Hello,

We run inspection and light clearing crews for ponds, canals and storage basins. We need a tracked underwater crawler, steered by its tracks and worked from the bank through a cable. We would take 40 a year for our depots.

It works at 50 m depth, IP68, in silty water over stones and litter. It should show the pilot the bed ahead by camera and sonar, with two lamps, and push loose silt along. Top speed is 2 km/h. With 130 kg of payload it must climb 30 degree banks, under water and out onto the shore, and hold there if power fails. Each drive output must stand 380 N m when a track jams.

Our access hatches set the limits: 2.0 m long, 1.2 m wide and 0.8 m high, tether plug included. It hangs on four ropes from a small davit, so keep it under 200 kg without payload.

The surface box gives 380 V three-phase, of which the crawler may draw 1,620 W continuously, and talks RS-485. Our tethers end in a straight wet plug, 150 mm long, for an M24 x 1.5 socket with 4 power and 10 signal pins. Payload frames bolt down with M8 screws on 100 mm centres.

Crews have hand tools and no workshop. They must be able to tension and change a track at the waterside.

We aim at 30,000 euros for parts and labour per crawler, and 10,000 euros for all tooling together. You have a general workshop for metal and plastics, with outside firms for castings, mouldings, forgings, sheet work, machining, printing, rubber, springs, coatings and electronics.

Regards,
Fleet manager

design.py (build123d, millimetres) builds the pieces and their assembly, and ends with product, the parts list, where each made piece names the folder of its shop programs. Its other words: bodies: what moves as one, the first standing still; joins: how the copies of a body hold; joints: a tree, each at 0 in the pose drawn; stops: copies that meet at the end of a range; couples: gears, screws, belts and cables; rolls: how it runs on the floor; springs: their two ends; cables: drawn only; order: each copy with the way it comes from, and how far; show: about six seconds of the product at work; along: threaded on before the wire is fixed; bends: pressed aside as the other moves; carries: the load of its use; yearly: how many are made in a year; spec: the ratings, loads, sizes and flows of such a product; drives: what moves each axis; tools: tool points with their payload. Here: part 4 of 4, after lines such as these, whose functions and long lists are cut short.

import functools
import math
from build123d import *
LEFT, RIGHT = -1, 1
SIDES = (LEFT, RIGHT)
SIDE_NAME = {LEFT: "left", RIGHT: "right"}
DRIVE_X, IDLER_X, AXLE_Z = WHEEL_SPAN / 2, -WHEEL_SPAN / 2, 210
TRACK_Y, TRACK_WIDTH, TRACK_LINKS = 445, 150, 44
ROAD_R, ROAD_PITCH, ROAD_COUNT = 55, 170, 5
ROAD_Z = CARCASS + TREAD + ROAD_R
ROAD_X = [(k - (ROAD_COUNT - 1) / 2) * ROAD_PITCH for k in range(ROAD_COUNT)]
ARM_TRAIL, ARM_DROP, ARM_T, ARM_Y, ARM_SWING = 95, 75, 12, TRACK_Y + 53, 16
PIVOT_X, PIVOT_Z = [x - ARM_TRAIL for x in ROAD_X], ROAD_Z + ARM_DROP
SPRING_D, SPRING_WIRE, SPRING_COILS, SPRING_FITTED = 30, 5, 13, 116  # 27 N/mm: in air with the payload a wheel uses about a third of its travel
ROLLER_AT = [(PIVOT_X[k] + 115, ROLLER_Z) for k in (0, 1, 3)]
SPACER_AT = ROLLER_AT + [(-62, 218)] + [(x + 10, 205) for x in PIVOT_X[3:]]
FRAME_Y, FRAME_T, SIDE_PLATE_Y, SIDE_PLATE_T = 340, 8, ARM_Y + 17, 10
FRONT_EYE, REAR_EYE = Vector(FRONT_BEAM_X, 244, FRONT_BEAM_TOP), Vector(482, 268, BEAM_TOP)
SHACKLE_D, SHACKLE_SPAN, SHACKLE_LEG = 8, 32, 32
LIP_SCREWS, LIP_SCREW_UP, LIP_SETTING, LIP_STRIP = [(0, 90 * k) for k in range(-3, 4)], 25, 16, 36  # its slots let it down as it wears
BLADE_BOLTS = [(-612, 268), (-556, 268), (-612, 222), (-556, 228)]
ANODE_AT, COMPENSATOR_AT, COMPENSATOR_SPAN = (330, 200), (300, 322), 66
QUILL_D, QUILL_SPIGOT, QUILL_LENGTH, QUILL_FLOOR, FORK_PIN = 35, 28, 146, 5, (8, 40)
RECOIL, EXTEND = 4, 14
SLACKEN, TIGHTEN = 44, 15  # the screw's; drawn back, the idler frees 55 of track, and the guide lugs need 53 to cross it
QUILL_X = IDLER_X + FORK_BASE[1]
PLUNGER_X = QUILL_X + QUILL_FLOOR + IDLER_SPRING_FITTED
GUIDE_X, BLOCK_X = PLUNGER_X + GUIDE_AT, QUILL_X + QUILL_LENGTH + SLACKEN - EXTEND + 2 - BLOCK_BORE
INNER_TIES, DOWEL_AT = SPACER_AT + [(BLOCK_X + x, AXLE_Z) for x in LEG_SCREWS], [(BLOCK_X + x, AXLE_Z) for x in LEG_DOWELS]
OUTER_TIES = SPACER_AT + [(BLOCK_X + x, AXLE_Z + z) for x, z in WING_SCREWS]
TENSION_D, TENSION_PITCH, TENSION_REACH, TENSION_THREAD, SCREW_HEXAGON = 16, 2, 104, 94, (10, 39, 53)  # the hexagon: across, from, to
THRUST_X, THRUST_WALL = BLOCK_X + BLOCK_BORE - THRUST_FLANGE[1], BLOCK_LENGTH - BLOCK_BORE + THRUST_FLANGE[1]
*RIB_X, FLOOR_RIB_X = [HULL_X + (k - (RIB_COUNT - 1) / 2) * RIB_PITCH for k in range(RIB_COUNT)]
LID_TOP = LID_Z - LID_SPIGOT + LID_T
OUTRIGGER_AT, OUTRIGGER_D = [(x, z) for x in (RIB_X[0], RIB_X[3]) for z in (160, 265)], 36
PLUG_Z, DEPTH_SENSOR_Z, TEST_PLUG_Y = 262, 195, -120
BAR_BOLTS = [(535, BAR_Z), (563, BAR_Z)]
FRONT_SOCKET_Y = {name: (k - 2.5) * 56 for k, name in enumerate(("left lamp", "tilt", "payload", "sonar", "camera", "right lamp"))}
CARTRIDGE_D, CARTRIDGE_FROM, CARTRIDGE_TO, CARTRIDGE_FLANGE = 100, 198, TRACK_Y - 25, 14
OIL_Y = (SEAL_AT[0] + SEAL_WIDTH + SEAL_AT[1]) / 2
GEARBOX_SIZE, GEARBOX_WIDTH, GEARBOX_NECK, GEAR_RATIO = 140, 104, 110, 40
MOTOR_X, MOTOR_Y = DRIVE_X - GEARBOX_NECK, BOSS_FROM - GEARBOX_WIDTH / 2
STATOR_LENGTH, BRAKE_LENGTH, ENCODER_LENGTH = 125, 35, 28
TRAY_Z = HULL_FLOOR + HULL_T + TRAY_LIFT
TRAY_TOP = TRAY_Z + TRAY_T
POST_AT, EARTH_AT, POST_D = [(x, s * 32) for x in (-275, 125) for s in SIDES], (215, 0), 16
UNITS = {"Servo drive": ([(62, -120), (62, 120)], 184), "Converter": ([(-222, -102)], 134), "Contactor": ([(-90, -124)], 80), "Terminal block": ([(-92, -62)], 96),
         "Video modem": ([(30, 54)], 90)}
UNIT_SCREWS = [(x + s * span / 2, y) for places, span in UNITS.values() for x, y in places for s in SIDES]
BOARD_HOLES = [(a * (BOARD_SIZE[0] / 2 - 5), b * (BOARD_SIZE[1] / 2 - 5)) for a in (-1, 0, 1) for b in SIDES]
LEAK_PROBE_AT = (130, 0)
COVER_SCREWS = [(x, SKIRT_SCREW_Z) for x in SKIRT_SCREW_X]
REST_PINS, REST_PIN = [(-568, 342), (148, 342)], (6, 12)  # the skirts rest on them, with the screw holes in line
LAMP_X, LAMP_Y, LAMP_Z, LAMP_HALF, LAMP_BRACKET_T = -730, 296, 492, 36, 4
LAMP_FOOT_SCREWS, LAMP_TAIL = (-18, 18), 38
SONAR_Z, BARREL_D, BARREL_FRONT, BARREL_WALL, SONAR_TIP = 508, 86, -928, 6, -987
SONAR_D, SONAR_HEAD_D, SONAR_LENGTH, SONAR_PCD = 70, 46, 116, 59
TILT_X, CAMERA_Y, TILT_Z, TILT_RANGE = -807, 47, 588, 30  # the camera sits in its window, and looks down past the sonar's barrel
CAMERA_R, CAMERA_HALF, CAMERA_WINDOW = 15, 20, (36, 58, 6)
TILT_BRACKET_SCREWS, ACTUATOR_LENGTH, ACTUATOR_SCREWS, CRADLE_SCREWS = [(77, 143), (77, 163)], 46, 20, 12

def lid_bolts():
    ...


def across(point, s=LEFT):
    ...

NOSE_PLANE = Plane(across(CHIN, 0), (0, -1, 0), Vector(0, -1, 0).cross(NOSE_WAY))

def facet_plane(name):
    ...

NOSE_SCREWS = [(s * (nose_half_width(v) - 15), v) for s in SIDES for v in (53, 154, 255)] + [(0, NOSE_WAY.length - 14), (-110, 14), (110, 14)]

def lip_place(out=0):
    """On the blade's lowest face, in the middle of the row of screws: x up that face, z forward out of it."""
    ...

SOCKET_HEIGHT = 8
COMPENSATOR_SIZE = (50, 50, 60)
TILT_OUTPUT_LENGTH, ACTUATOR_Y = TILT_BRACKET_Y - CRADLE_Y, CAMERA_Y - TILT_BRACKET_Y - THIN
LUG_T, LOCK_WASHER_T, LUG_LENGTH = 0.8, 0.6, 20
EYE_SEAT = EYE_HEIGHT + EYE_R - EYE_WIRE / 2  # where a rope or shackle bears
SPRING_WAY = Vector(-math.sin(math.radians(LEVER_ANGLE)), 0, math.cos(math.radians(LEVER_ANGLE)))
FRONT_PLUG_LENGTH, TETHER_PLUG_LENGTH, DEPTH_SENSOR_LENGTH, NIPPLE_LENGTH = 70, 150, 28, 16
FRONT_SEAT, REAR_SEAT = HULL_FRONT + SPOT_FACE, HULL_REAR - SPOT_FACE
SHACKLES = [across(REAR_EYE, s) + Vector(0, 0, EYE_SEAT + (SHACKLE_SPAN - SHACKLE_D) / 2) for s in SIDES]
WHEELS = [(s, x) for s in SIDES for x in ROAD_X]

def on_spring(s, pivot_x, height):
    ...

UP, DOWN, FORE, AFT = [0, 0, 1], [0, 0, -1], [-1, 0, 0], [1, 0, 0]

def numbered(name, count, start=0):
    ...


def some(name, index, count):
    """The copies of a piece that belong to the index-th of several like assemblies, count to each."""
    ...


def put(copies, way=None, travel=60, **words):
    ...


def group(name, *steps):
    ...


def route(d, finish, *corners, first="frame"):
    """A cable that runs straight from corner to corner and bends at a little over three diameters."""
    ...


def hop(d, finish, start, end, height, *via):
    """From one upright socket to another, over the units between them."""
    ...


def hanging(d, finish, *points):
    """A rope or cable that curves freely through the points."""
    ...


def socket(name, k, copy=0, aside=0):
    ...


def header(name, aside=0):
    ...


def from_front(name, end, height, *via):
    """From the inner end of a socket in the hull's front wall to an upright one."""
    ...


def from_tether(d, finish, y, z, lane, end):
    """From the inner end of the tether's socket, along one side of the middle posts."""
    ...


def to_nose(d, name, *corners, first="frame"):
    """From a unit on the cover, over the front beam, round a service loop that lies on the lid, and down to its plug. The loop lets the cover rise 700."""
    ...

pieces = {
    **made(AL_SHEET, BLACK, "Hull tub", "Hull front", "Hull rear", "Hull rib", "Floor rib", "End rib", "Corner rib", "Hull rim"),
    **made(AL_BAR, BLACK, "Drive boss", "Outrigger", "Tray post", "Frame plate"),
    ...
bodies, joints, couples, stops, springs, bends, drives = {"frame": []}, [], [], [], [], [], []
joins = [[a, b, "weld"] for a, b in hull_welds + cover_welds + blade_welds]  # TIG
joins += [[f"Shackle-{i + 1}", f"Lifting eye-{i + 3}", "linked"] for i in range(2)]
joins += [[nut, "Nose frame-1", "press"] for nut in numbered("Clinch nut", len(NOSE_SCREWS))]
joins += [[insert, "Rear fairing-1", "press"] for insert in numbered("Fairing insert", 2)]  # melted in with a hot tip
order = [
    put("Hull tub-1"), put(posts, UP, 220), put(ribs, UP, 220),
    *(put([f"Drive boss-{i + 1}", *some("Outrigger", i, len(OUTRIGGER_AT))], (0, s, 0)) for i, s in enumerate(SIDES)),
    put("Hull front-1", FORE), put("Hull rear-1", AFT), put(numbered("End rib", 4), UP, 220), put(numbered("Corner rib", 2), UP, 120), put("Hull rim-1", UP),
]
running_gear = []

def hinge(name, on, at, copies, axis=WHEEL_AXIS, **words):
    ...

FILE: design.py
for i, s in enumerate(SIDES):
    side, n, out, inboard = SIDE_NAME[s], i + 1, (0, s, 0), (0, -s, 0)
    drive, track, sprocket = f"{side} drive", f"Track-{n}", f"Sprocket-{n}"

    def follows_track(joint, wheel):
        couples.append({"follows": joint, "drive": drive, "between": [wheel, sprocket], "belt": track})

    # Track drive
    cups, cones, shaft_seals = some("Bearing cup", i, 2), some("Bearing cone", i, 2), [f"Inner shaft seal-{n}", f"Outer shaft seal-{n}"]
    hinge(drive, "frame", (DRIVE_X, s * TRACK_Y, AXLE_Z), [f"{name}-{n}" for name in ("Output shaft", "Gearbox output", "Gearbox key", "Hub key", "Locknut", "Sprocket hub", "Sprocket", "End washer", "End screw")]
          + cones + some("Sprocket washer", i, 6) + some("Sprocket screw", i, 6))
    hinge(f"{side} rotor", "frame", (MOTOR_X, s * MOTOR_Y, AXLE_Z), [f"Motor rotor-{n}", f"Gearbox input-{n}"], AFT)
    couples.append({"follows": f"{side} rotor", "drive": drive, "ratio": s * GEAR_RATIO, "between": [f"Gearbox input-{n}", f"Gearbox output-{n}"], "unit": True})
    drives.append({"joint": drive, "by": [f"Motor stator-{n}", f"Motor rotor-{n}"], "rated": 86, "peak": 258, "speed": 288, "brake": True})  # 2.39 N m x 40 x 0.9; 48 r/min is 2 km/h
    joins += [[part, f"Cartridge-{n}", "press"] for part in cups + shaft_seals] + [[cones[1], f"Output shaft-{n}", "press"]]
    joins += [[f"{key}-{n}", f"Output shaft-{n}", "press"] for key in ("Gearbox key", "Hub key")]
    order += [
        group(f"{side} gearmotor", put([f"Gearbox {part}-{n}" for part in ("case", "input", "output")]), put([f"Motor {part}-{n}" for part in ("stator", "rotor", "brake", "encoder")], FORE),
              put(some("Motor screw", i, 4), FORE, 200)),
        put(f"@{side} gearmotor", path=[[0, -s * 10, 0], [0, 0, 220]]), put(some("Gearbox screw", i, 4), inboard, 122),
        group(f"{side} cartridge", put(f"Cartridge-{n}"), put([cups[1], cones[1]], out, 70), put(f"Output shaft-{n}", out, 400), put([cups[0], cones[0]], inboard, 150), put(f"Locknut-{n}", inboard, 130),
              put(shaft_seals[0], out, 120), put(shaft_seals[1], out, 120), put([f"Gearbox key-{n}", f"Hub key-{n}", f"Grease plug-{n}"], AFT), put(f"Cartridge O-ring-{n}", inboard, 130)),
        put(f"@{side} cartridge", out, 150), put(some("Cartridge screw", i, 6), out),
    ]

    # Idler and tensioner
    tension, screw, recoil, idler = (f"{side} {name}" for name in ("tension", "tension screw", "recoil", "idler"))
    block, quill, plunger, guide, plug = {LEFT: "Left tension block-1", RIGHT: "Tension block-1"}[s], f"Quill-{n}", f"Plunger-{n}", f"Guide screw-{n}", f"Hub plug-{len(WHEELS) + n}"
    inner, outer, seals, sleeves = (some(name, index, 2) for name, index in (("Inner ring", len(WHEELS) + i), ("Outer ring", len(WHEELS) + i), ("Idler seal", i), ("Seal sleeve", i)))
    guards, run_out = numbered("Dirt guard", 2, len(WHEELS) + 2 * i), {recoil: -EXTEND}  # as the track slackens, the spring runs out to its stop
    bodies[tension], bodies[recoil] = [plunger, guide], [quill] + [f"{name}-{n}" for name in ("Idler fork", "Fork pin", "Idler axle")] + inner + sleeves + guards + some("Idler screw", i, 2)
    joints.append({"name": tension, "type": "slide", "on": "frame", "moves": tension, "at": [GUIDE_X, s * TRACK_Y, AXLE_Z], "axis": AFT, "range": [-TIGHTEN, SLACKEN], "after": run_out})
    joints.append({"name": recoil, "type": "slide", "on": tension, "moves": recoil, "at": [PLUNGER_X, s * TRACK_Y, AXLE_Z], "axis": AFT, "range": [-EXTEND, RECOIL], "holds_by": [f"Idler-{n}", track]})
    hinge(screw, "frame", (THRUST_X, s * TRACK_Y, AXLE_Z), [f"Tension screw-{n}", f"Tension nut-{n}"], FORE, range=[360 * travel / TENSION_PITCH for travel in (-TIGHTEN, SLACKEN)],
          after=run_out, holds_by=[f"Tension nut-{n}", block])
    couples.append({"follows": tension, "drive": screw, "ratio": TENSION_PITCH / 360, "between": [plunger, f"Tension screw-{n}"]})
    stops += [{"joint": tension, "at": end, "between": [guide, block]} for end in (-TIGHTEN, SLACKEN)]
    stops += [{"joint": recoil, "at": -EXTEND, "between": [quill, guide]}, {"joint": recoil, "at": RECOIL, "between": [quill, plunger]}]
    springs.append({"copy": f"Idler spring-{n}", "from": [recoil, [QUILL_X + QUILL_FLOOR, s * TRACK_Y, AXLE_Z]], "to": [tension, [PLUNGER_X, s * TRACK_Y, AXLE_Z]]})
    hinge(idler, recoil, (IDLER_X, s * TRACK_Y, AXLE_Z), [f"Idler-{n}", plug] + outer + seals)
    follows_track(idler, f"Idler-{n}")
    joins += [[part, f"Idler-{n}", "press"] for part in outer + seals] + [[sleeve, f"Idler axle-{n}", "glue"] for sleeve in sleeves]  # retaining compound, which also seals
    joins += [[quill, f"Idler fork-{n}", "press"], [f"Fork pin-{n}", f"Idler fork-{n}", "press"]] + [[guard, sleeve, "press"] for guard, sleeve in zip(guards, sleeves)]
    joins += [[part, block, "press"] for part in [f"Thrust bush-{n}", f"Quill bush-{n}", *some("Block dowel", i, 2)]]
    running_gear += [
        *(group(sleeve, put(sleeve), put(guard, way, 30)) for sleeve, guard, way in zip(sleeves, guards, (out, inboard))),
        group(f"{side} idler wheel", put(f"Idler-{n}"), put([inner[0], outer[0]], inboard), put([inner[1], outer[1]], out), put(f"Idler axle-{n}", out, 70),
              put(seals[0], inboard), put(seals[1], out), put(f"@{sleeves[0]}", inboard), put(f"@{sleeves[1]}", out), put(plug, AFT, 80)),
        group(f"{side} block", put(block), put(f"Thrust bush-{n}", FORE, 170), put(f"Quill bush-{n}", FORE), put(some("Block dowel", i, 2), inboard, 30)),
        group(f"{side} fork", put(f"Idler fork-{n}"), put(quill, AFT), put(f"Fork pin-{n}", UP), put(f"Idler spring-{n}", AFT, 150), put(plunger, AFT, 70), put(f"Tension screw-{n}", AFT, 90),
              put(f"@{side} idler wheel", FORE, 150), put(f"Idler screw-{2 * i + 1}", inboard), put(f"Idler screw-{2 * i + 2}", out), put(f"@{side} block", AFT, 220), put(f"Tension nut-{n}", AFT), put(guide, DOWN)),
    ]

    # Frame plate, carrier rollers and sprocket
    for k, (x, z) in enumerate(ROLLER_AT):
        roller = some("Carrier roller", i, len(ROLLER_AT))[k]
        hinge(f"{side} roller {k + 1}", "frame", (x, s * TRACK_Y, z), [roller])
        follows_track(f"{side} roller {k + 1}", roller)
    joins += [[pin, f"Frame plate-{n}", "press"] for pin in some("Rest pin", i, len(REST_PINS))]
    running_gear += [
        group(f"{side} frame", put(f"Frame plate-{n}"), put(some("Spacer", i, len(SPACER_AT)) + some("Rest pin", i, len(REST_PINS)), out), put(f"@{side} fork", out), put(some("Inner tie screw", i, len(INNER_TIES)), inboard),
              put([f"Anode-{n}", f"Compensator-{n}"], inboard), put([f"Anode screw-{n}", *some("Compensator screw", i, 2)], inboard, 80)),
        put(f"@{side} frame", out, 180), put(some("Frame screw", i, len(OUTRIGGER_AT)), out, 200), put(f"Oil nipple-{n}", FORE, 30), put(some("Carrier roller", i, len(ROLLER_AT)), out, 190),
        group(f"{side} sprocket", put(f"Sprocket hub-{n}"), put(sprocket, out), put(some("Sprocket washer", i, 6), out), put(some("Sprocket screw", i, 6), out)),
        put(f"@{side} sprocket", out, 100), put(f"End washer-{n}", out), put(f"End screw-{n}", out),
    ]

    # Swing arms and road wheels
    coils = [f"End spring-{2 * i + 1}", *some("Arm spring", i, ROAD_COUNT - 2), f"End spring-{2 * i + 2}"]
    for k in range(ROAD_COUNT):
        j, arm, wheel = i * ROAD_COUNT + k, f"{side} arm {k + 1}", f"{side} wheel {k + 1}"
        m, inner, outer, tyres = j + 1, some("Inner ring", j, 2), some("Outer ring", j, 2), some("Tyre", j, 2)
        hinge(arm, "frame", (PIVOT_X[k], s * ARM_Y, PIVOT_Z), [f"{name}-{m}" for name in ("Swing arm", "Arm bush", "Stop pin", "Wheel axle", "Stub washer", "Stub screw", "Axle washer", "Axle screw", "Dirt guard")] + inner, range=[0, ARM_SWING])
        stops += [{"joint": arm, "at": end, "between": [f"Stop pin-{m}", f"Side plate-{n}"]} for end in (0, ARM_SWING)]
        bends.append([f"Bumper-{m}", f"Swing arm-{m}"])
        springs.append({"copy": coils[k], "from": [arm, list(on_spring(s, PIVOT_X[k], 0))], "to": ["frame", list(on_spring(s, PIVOT_X[k], SPRING_FITTED))]})
        hinge(wheel, arm, (ROAD_X[k], s * TRACK_Y, ROAD_Z), [f"{name}-{m}" for name in ("Road wheel", "Wheel seal", "End cap", "Hub plug")] + outer + tyres)
        follows_track(wheel, tyres[0])
        joins += [[part, f"Road wheel-{m}", "press"] for part in outer + tyres + [f"Wheel seal-{m}", f"End cap-{m}"]]
        joins += [[f"{name}-{m}", f"Swing arm-{m}", "press"] for name in ("Arm bush", "Stop pin", "Wheel axle")]
        joins += [[f"Dirt guard-{m}", f"Wheel axle-{m}", "press"], [f"Bumper-{m}", f"Spring seat-{m}", "press"]]
        running_gear += [group(f"axle {m}", put(f"Wheel axle-{m}"), put(f"Dirt guard-{m}", inboard, 90)), group(f"seat {m}", put(f"Spring seat-{m}"), put(f"Bumper-{m}", -SPRING_WAY, 20))]
        running_gear.append(group(
            arm, put(f"Road wheel-{m}"), put(tyres[0], inboard, 30), put([inner[0], outer[0]], inboard, 40), put(tyres[1], out, 30), put([inner[1], outer[1]], out, 40), put(f"Wheel seal-{m}", out, 30),
            put(f"@axle {m}", out, 90), put(f"Axle washer-{m}", inboard, 30), put(f"Axle screw-{m}", inboard, 40), put(f"End cap-{m}", inboard, 30), put(f"Hub plug-{m}", AFT, 40),
            put(f"Swing arm-{m}", out, 40), put([f"{name}-{m}" for name in ("Stub washer", "Arm bush", "Stop pin")], out, 40), put(f"Stub screw-{m}", out, 40)))
    running_gear += [
        group(f"{side} suspension", put(f"Side plate-{n}"), *(put(f"@{side} arm {k + 1}", inboard, 40) for k in range(ROAD_COUNT)), put(some("Pivot pin", i, ROAD_COUNT), inboard, 70),
              put(some("Pivot washer", i, ROAD_COUNT), out, 30), put(some("Pivot screw", i, ROAD_COUNT), out, 30),
              put(coils, SPRING_WAY, 170), *(put(f"@seat {i * ROAD_COUNT + k + 1}", SPRING_WAY, 130) for k in range(ROAD_COUNT)), put(some("Seat screw", i, 2 * ROAD_COUNT), out, 30)),
        put(f"@{side} suspension", out, 140), put(some("Outer tie screw", i, len(OUTER_TIES)), out, 40),
    ]

hinge("camera tilt", "frame", (TILT_X, CAMERA_Y, TILT_Z), ["Tilt output-1", "Camera cradle-1", "Camera-1", *numbered("Cradle screw", 2), *numbered("Camera screw", 2)], [0, 1, 0], range=[-TILT_RANGE, TILT_RANGE])
drives.append({"joint": "camera tilt", "by": ["Tilt actuator-1", "Tilt output-1"], "rated": 1, "peak": 1.5, "speed": 60})

NOSE_OUT, TAIL_OUT, LIP_OUT = NOSE_PLANE.z_dir, facet_plane("tail").z_dir, Plane(lip_place()).z_dir


def from_inside(name, count):
    return [put(some(name, i, count), (0, -s, 0), 30) for i, s in enumerate(SIDES)]


order += [
    put("Earth lock washer-1", UP, 220), put("Earth lug-1", UP, 220), put("Earth screw-1", UP, 220),
    group("tray", put("Tray-1"), put([copy for name, (places, _) in UNITS.items() for copy in numbered(name, len(places))] + numbered("Standoff", len(BOARD_HOLES)) + ["Leak probe-1"], UP),
          put(numbered("Unit screw", len(UNIT_SCREWS)), UP, 120), put("Controller board-1", UP), put(numbered("Board screw", len(BOARD_HOLES)), UP)),
    put("@tray", UP, 220), put(numbered("Tray screw", len(POST_AT)), UP, 200), put(numbered("Front socket", len(FRONT_SOCKET_Y)) + ["Depth sensor-1"], FORE), put(["Tether socket-1", "Test plug-1"], AFT),
    put(numbered("Socket nut", len(FRONT_SOCKET_Y) + 1), AFT, 20), put("Tether nut-1", FORE, 20),
    put("Lid seal-1", UP), put("Lid-1", UP), put(numbered("Lid screw", len(lid_bolts())), UP), put("Blanking plug-1", FORE),
    *running_gear,
    group("front beam", put("Front beam-1"), put(some("Lifting eye", 0, 2), UP), put(some("Eye nut", 0, 2), DOWN)), put("@front beam", UP, 90), *from_inside("Front beam screw", 2),
    group("rear beam", put("Cross beam-1"), put(some("Lifting eye", 1, 2), UP), put(some("Eye nut", 1, 2), DOWN),
          *(put(f"Shackle-{i + 1}", path=[[0, 0, -6], [-70, 0, 0]], turn={"at": list(bow), "axis": [0, 1, 0], "angle": 90}) for i, bow in enumerate(SHACKLES)), put(numbered("Shackle pin", 2), FORE)),
    put("@rear beam", UP, 90), *from_inside("Beam screw", 2),
    put("Guard bar-1", AFT, 70), *from_inside("Guard bar screw", len(BAR_BOLTS)),
    group("blade", put("Blade-1"), *(put(f"Blade bracket-{i + 1}", (0, s, 0)) for i, s in enumerate(SIDES)),
          *(put(part, LIP_OUT) for part in ("Blade lip-1", "Lip strip-1", numbered("Lip screw", len(LIP_SCREWS)))), put(numbered("Lip nut", len(LIP_SCREWS)), -LIP_OUT)),
    put("@blade", FORE, 170), *from_inside("Blade screw", len(BLADE_BOLTS)),
    put(numbered("Track", 2), in_place="wound"),  # each is one endless moulding: hooked over its sprocket, laid on the wheels, and levered last over the idler, which is drawn back
    group("camera", put("Tilt bracket-1"), put(["Tilt actuator-1", "Tilt output-1"], (0, LEFT, 0), 30), put(numbered("Actuator screw", 4), (0, RIGHT, 0), 30), put("Camera cradle-1", (0, RIGHT, 0), 30),
          put(numbered("Cradle screw", 2), (0, RIGHT, 0), 40), put("Camera-1", UP, 40), put(numbered("Camera screw", 2), DOWN, 30)),
    group("nose", put("Nose plate-1"), put("Nose housing-1", NOSE_OUT), put(numbered("Housing screw", 4), NOSE_OUT), put("Sonar-1", AFT, 220), put(numbered("Sonar screw", 4), FORE, 80),
          put("@camera", AFT, 80), put(numbered("Bracket screw", 2), -NOSE_OUT)),
    *(group(f"{SIDE_NAME[s]} lamp", put(f"Lamp bracket-{i + 1}"), put([f"Lamp-{i + 1}", f"Lamp glass-{i + 1}"], UP), put(f"Lamp screw-{2 * i + 1}", (0, -1, 0), 30), put(f"Lamp screw-{2 * i + 2}", (0, 1, 0), 30)) for i, s in enumerate(SIDES)),
    group("fairing", put("Rear fairing-1"), put(numbered("Fairing insert", 2), -TAIL_OUT, 20)),
    group("cover", put("Left side panel-1"), put("Right side panel-1", (0, RIGHT, 0)), put("Nose frame-1", UP), put("Bonnet-1", UP), put("Back panel-1", UP),
          put("Left shoulder front-1", UP), put("Right shoulder front-1", UP), put("Left shoulder-1", UP), put("Right shoulder-1", UP),
          *(put(f"Gable-{i + 1}", facet_plane(f"{SIDE_NAME[s]} gable").z_dir) for i, s in enumerate(SIDES)),
          put(numbered("Clinch nut", len(NOSE_SCREWS)), -NOSE_OUT, 10), *(put(f"Grommet-{i + 1}", facet_plane(f"{SIDE_NAME[s]} front").z_dir, 20) for i, s in enumerate(SIDES)),
          put("@left lamp", UP, 100), put("@right lamp", UP, 100), put(numbered("Lamp foot screw", 4), DOWN, 30),
          put("@fairing", TAIL_OUT), put(numbered("Fairing screw", 2), -TAIL_OUT, 30), put("@nose", FORE, 150), put(numbered("Nose screw", len(NOSE_SCREWS)), NOSE_OUT, 30)),
    put(numbered("Front plug", len(FRONT_SOCKET_Y) - 1), FORE, 30),  # on the leads' service loops, while the cover hangs above
    put("@cover", UP, 400), *(put(some("Skirt screw", i, len(COVER_SCREWS)), (0, s, 0), 30) for i, s in enumerate(SIDES)), put("Tether plug-1", AFT),
]

# Rails
#   380 V three-phase, 3 A rated and 9 A peak: surface box with its earth-leakage breaker, tether (4 x 2.5 mm2), tether socket, fused terminals, contactor, both servo drives.
#   Earth: the tether's core goes to the earth terminal, and from there to the hull's own stud and, in their supply cables, to drives and converter, whose 0 V is bonded to it.
#   24 V, 3.7 A: converter (fed from the terminals, ahead of the contactor), controller board, and modem. Each lamp, the sonar, the camera, the tilt actuator and the payload socket has a fast fuse of its own on the board.
#   Stop loops, 27 mA each: two pairs in the tether (0.25 mm2, which lose 0.2 V in 50 m) run through the two contacts of the stop button, each to the coil of its own relay on the board.
#     One pair switches plus and the other minus, so a short between them blows their fuse. Each relay feeds one safe-torque-off input of both drives, and the controller compares the two.
#   24 V stop rail, 1.2 A: board, the contacts of both relays in series, contactor coil and both brakes. Either loop cuts the drives and sets the brakes; the contactor's mirror contact is read back.
#   5 V, 0.1 A: step-down module on the board, for its controller, bus driver, depth sensor and leak probe.
# Each motor (1.5 mm2, 2 A rated and 6 A peak) and its encoder have a cable to their own servo drive; each brake, the contactor coil and the lamps have a transistor on the board.
# Downhill the motors feed back, and each drive's chopper puts that into its own 80 W resistor. So the controller must hold long loaded descents to 0.1 m/s, and set both brakes if a drive trips.
# RS-485 runs from the tether to the board, which ends, biases and guards it, and on to both drives, the sonar, the tilt actuator and the payload socket; the camera's pair goes through the modem to the tether.
# The tether's ten signal pins carry the bus and its ground (3), the stop loops (4), the modem's pair (2) and the screen.
POWER, SIGNAL, LOW_VOLT = "orange rubber", "grey rubber", "red rubber"
EARTH_TERMINAL, EARTH_RISE, EARTH_BARREL = socket("Terminal block", 3, aside=14), (EARTH_AT[0], EARTH_AT[1] - LUG_LENGTH - 16), (EARTH_AT[0], EARTH_AT[1] - LUG_LENGTH, TRAY_Z + LOCK_WASHER_T + 2.8)
harness = [
    from_tether(8, POWER, -5, PLUG_Z, -30, socket("Terminal block", 4, aside=10)),
    from_tether(3, SIGNAL, 6, PLUG_Z + 6, 18, header("bus")), from_tether(4, LOW_VOLT, 6, PLUG_Z, 23, header("stop")), from_tether(3, SIGNAL, 6, PLUG_Z - 6, 28, socket("Video modem", 1, aside=-8)),
    route(3, "green rubber", EARTH_TERMINAL, (*EARTH_TERMINAL[:2], 228), (-60, -22, 228), (170, -22, 228), (*EARTH_RISE, 228), (*EARTH_RISE, EARTH_BARREL[2]), EARTH_BARREL),
    hop(6, POWER, socket("Terminal block", 1, aside=-12), socket("Contactor", 0), 262), hop(5, POWER, socket("Terminal block", 0), socket("Converter", 0), 240),
    hop(6, POWER, socket("Contactor", 1, aside=-8), socket("Servo drive", 0, 0), 288), hop(6, POWER, socket("Contactor", 1, aside=8), socket("Servo drive", 0, 1), 302, (-70, 60)),
    hop(5, LOW_VOLT, socket("Converter", 1), header("supply"), 222), hop(4, LOW_VOLT, header("contactor"), socket("Contactor", 2), 284, (-175, -60)),
    hop(4, SIGNAL, header("drives"), socket("Servo drive", 1, 1, 4), 282, (-20, 140)), hop(4, SIGNAL, socket("Servo drive", 1, 1, -4), socket("Servo drive", 1, 0), 278),
    hop(4, LOW_VOLT, header("modem"), socket("Video modem", 0, aside=8), 205),
    hop(3, SIGNAL, (*LEAK_PROBE_AT, TRAY_TOP + 6), header("leak"), 195, (115, 18), (-30, 18)),
    route(3, SIGNAL, (FRONT_SEAT + DEPTH_SENSOR_LENGTH, 0, DEPTH_SENSOR_Z), (-285, 0, DEPTH_SENSOR_Z), (*header("depth")[:2], DEPTH_SENSOR_Z), header("depth")),
    from_front("left lamp", header("lamps", -4), 244, (-280, -110), (-280, 100)), from_front("right lamp", header("lamps", 4), PLUG_Z),
    from_front("tilt", header("tilt"), 252, (-262, -50), (-262, 100)), from_front("payload", header("payload"), 274, (-272, -8), (-240, 60)),
    from_front("sonar", header("sonar"), PLUG_Z), from_front("camera", socket("Video modem", 0, aside=-8), 292, (-250, 84)),
]
for i, s in enumerate(SIDES):
    y, (oil_x, oil_z), oil_y = s * MOTOR_Y, COMPENSATOR_AT, FRAME_Y - COMPENSATOR_SIZE[2] - SOCKET_HEIGHT
    harness += [
        hop(7, POWER, socket("Servo drive", 3, i), (MOTOR_X - 100, y, AXLE_Z + 54), 302),
        hop(5, "green rubber", socket("Servo drive", 2, i), (MOTOR_X - STATOR_LENGTH - BRAKE_LENGTH - ENCODER_LENGTH / 2, y, AXLE_Z + 41), 285, (125, s * 100)),
        hop(3, LOW_VOLT, header(f"{SIDE_NAME[s]} brake"), (MOTOR_X - STATOR_LENGTH - BRAKE_LENGTH / 2, y, AXLE_Z + 47), 272, (-100, s * 84), (190, s * 84)),
        to_nose(7, f"{SIDE_NAME[s]} lamp", (LAMP_X + LAMP_TAIL, s * LAMP_Y, LAMP_Z), (-684, s * LAMP_Y, LAMP_Z), (-640, s * 274, 480), (-615, s * 160, 476)),
        # The compensator stands in the water and holds the oil between the two shaft seals 0.3 bar above it, so the outer lip, in the silt, bears no depth
        route(6, "clear", (oil_x, s * oil_y, oil_z), (oil_x, s * (oil_y - 24), oil_z), (oil_x, s * (oil_y - 24), 270), (oil_x, s * OIL_Y, 270), (370, s * OIL_Y, AXLE_Z), (DRIVE_X - CARTRIDGE_D / 2 - NIPPLE_LENGTH, s * OIL_Y, AXLE_Z)),
    ]
harness += [
    to_nose(7, "sonar", (BARREL_FRONT + BARREL_WALL + SONAR_LENGTH + 10, 0, SONAR_Z), (-710, 0, SONAR_Z)),
    to_nose(5, "camera", (TILT_X + CAMERA_HALF + 6, CAMERA_Y, TILT_Z), (-720, CAMERA_Y, TILT_Z), (-640, CAMERA_Y, 530), first="camera tilt"),
    to_nose(5, "tilt", (TILT_X, ACTUATOR_Y - ACTUATOR_LENGTH, TILT_Z), (TILT_X, -52, TILT_Z), (-740, -52, 612), (-640, -52, 530)),
]

ROPE, JACKET_END, JUNCTION, SPLICE_END = "#d8d0c0 rope", (610, 115, 462), (698, 82, 398), (715, 20, 344)
ROPE_ENDS = [across(FRONT_EYE, s) + Vector(0, 0, EYE_SEAT) for s in SIDES] + [bow + Vector(0, 0, SHACKLE_LEG) for bow in SHACKLES]
ROPE_TOPS, KNOTS = [(-235, -164, 1480), (-165, 173, 1480), (320, -183, 1480), (356, 195, 1480)], [(620, 730), (610, 690), (500, 620), (460, 530)]  # a knot's lower and upper height
GRIP_START, BRAID = (721, -262, 500), "#b9ad7c rope"
tether = hanging(16, "#f2d43a rubber", JACKET_END, (534, 173, 513), (485, 240, 590), (475, 274, 662), (523, 250, 700), (617, 163, 686), (690, 58, 611), (648, -5, 537), (562, 34, 518), (509, 125, 556),
                 (470, 197, 628), (425, 154, 666), (442, 0, 590), (510, -125, 518), (591, -204, 484), GRIP_START, (817, -282, 551), (934, -318, 660), (1047, -366, 842), (1098, -390, 926))  # 50 m to the surface
rigging = [
    tether, *({"d": 19, "finish": BRAID, "through": tether["through"][start:end]} for start, end in ((10, 13), (15, 19))),  # two braided grips take its pull, each to a shackle
    hanging(4, "stainless steel", ROPE_ENDS[2], (564, -264, 461), (650, -266, 472), GRIP_START), hanging(5, ROPE, ROPE_ENDS[3], (480, 235, 532), (470, 197, 628)),
    hanging(2, "stainless steel", ROPE_ENDS[3], (552, 225, 537), (591, 225, 626), (639, 232, 700)),  # a loose end of seizing wire
    hanging(10, "black rubber", JACKET_END, JUNCTION, (768, 43, 335), (785, 10, 280), (752, 0, PLUG_Z), (REAR_SEAT + TETHER_PLUG_LENGTH, 0, PLUG_Z)),
    hanging(7, "#e5532b rubber", JUNCTION, (721, 77, 436), (956, -68, 590), (1155, -276, 878)),
    hanging(20, "black rubber", JUNCTION, SPLICE_END), hanging(4, "black rope", SPLICE_END, (747, -14, 286), (787, -45, 245)),  # the taped splice, and the tail of its lashing
    *(hanging(14, "white rope", *tail) for tail in (((-520, -244, 630), (-439, -272, 628), (-372, -267, 656)), ((-520, 238, 620), (-564, 259, 604), (-623, 275, 598)))),
]
for end, top, heights in zip(ROPE_ENDS, map(Vector, ROPE_TOPS), KNOTS):  # four taut lifting ropes, each with its knot
    rigging += [hanging(15, ROPE, end, top), hanging(32, "white rope", *(end + (top - end) * ((z - end.Z) / (top.Z - end.Z)) for z in heights))]

product = {
    "name": "Tracked underwater crawler",
    "yearly": 40,
    "pieces": pieces,
    "bodies": bodies,
    "joins": joins,
    "joints": joints,
    "couples": couples,
    "stops": stops,
    "springs": springs,
    "bends": bends,
    "drives": drives,
    "rolls": {"along": FORE, "wheels": [["left drive", "Sprocket-1"], ["right drive", "Sprocket-2"]]},
    # Payload and ballast are screwed to the lid's grid of holes, in the flooded bay under the cover, which is open to the front
    "tools": [{"on": "Lid-1", "at": [RIB_X[2], 0, LID_TOP], "payload_kg": 130}],
    "carries": [{"on": ["Lid-1"], "newtons": 1275}],
    "cables": harness + rigging,
    "order": order,
    "show": [
        {"light": True, "seconds": 0.4},
        {"move": {"roll": 900, "camera tilt": -TILT_RANGE}, "seconds": 2.2},
        {"move": {"camera tilt": TILT_RANGE}, "seconds": 1.2},
        {"move": {"roll": 0, "camera tilt": 0}, "seconds": 2.2},
    ],
    "spec": {
        "grams": 155000,
        "volts": 380, "watts": 1620, "ip": 68,
        "loads": [{"joint": f"{side} drive", "newton_metres": 380} for side in SIDE_NAME.values()] + [{"on": eye, "newtons": 1500, "way": UP} for eye in numbered("Lifting eye", 4)],
    },
}
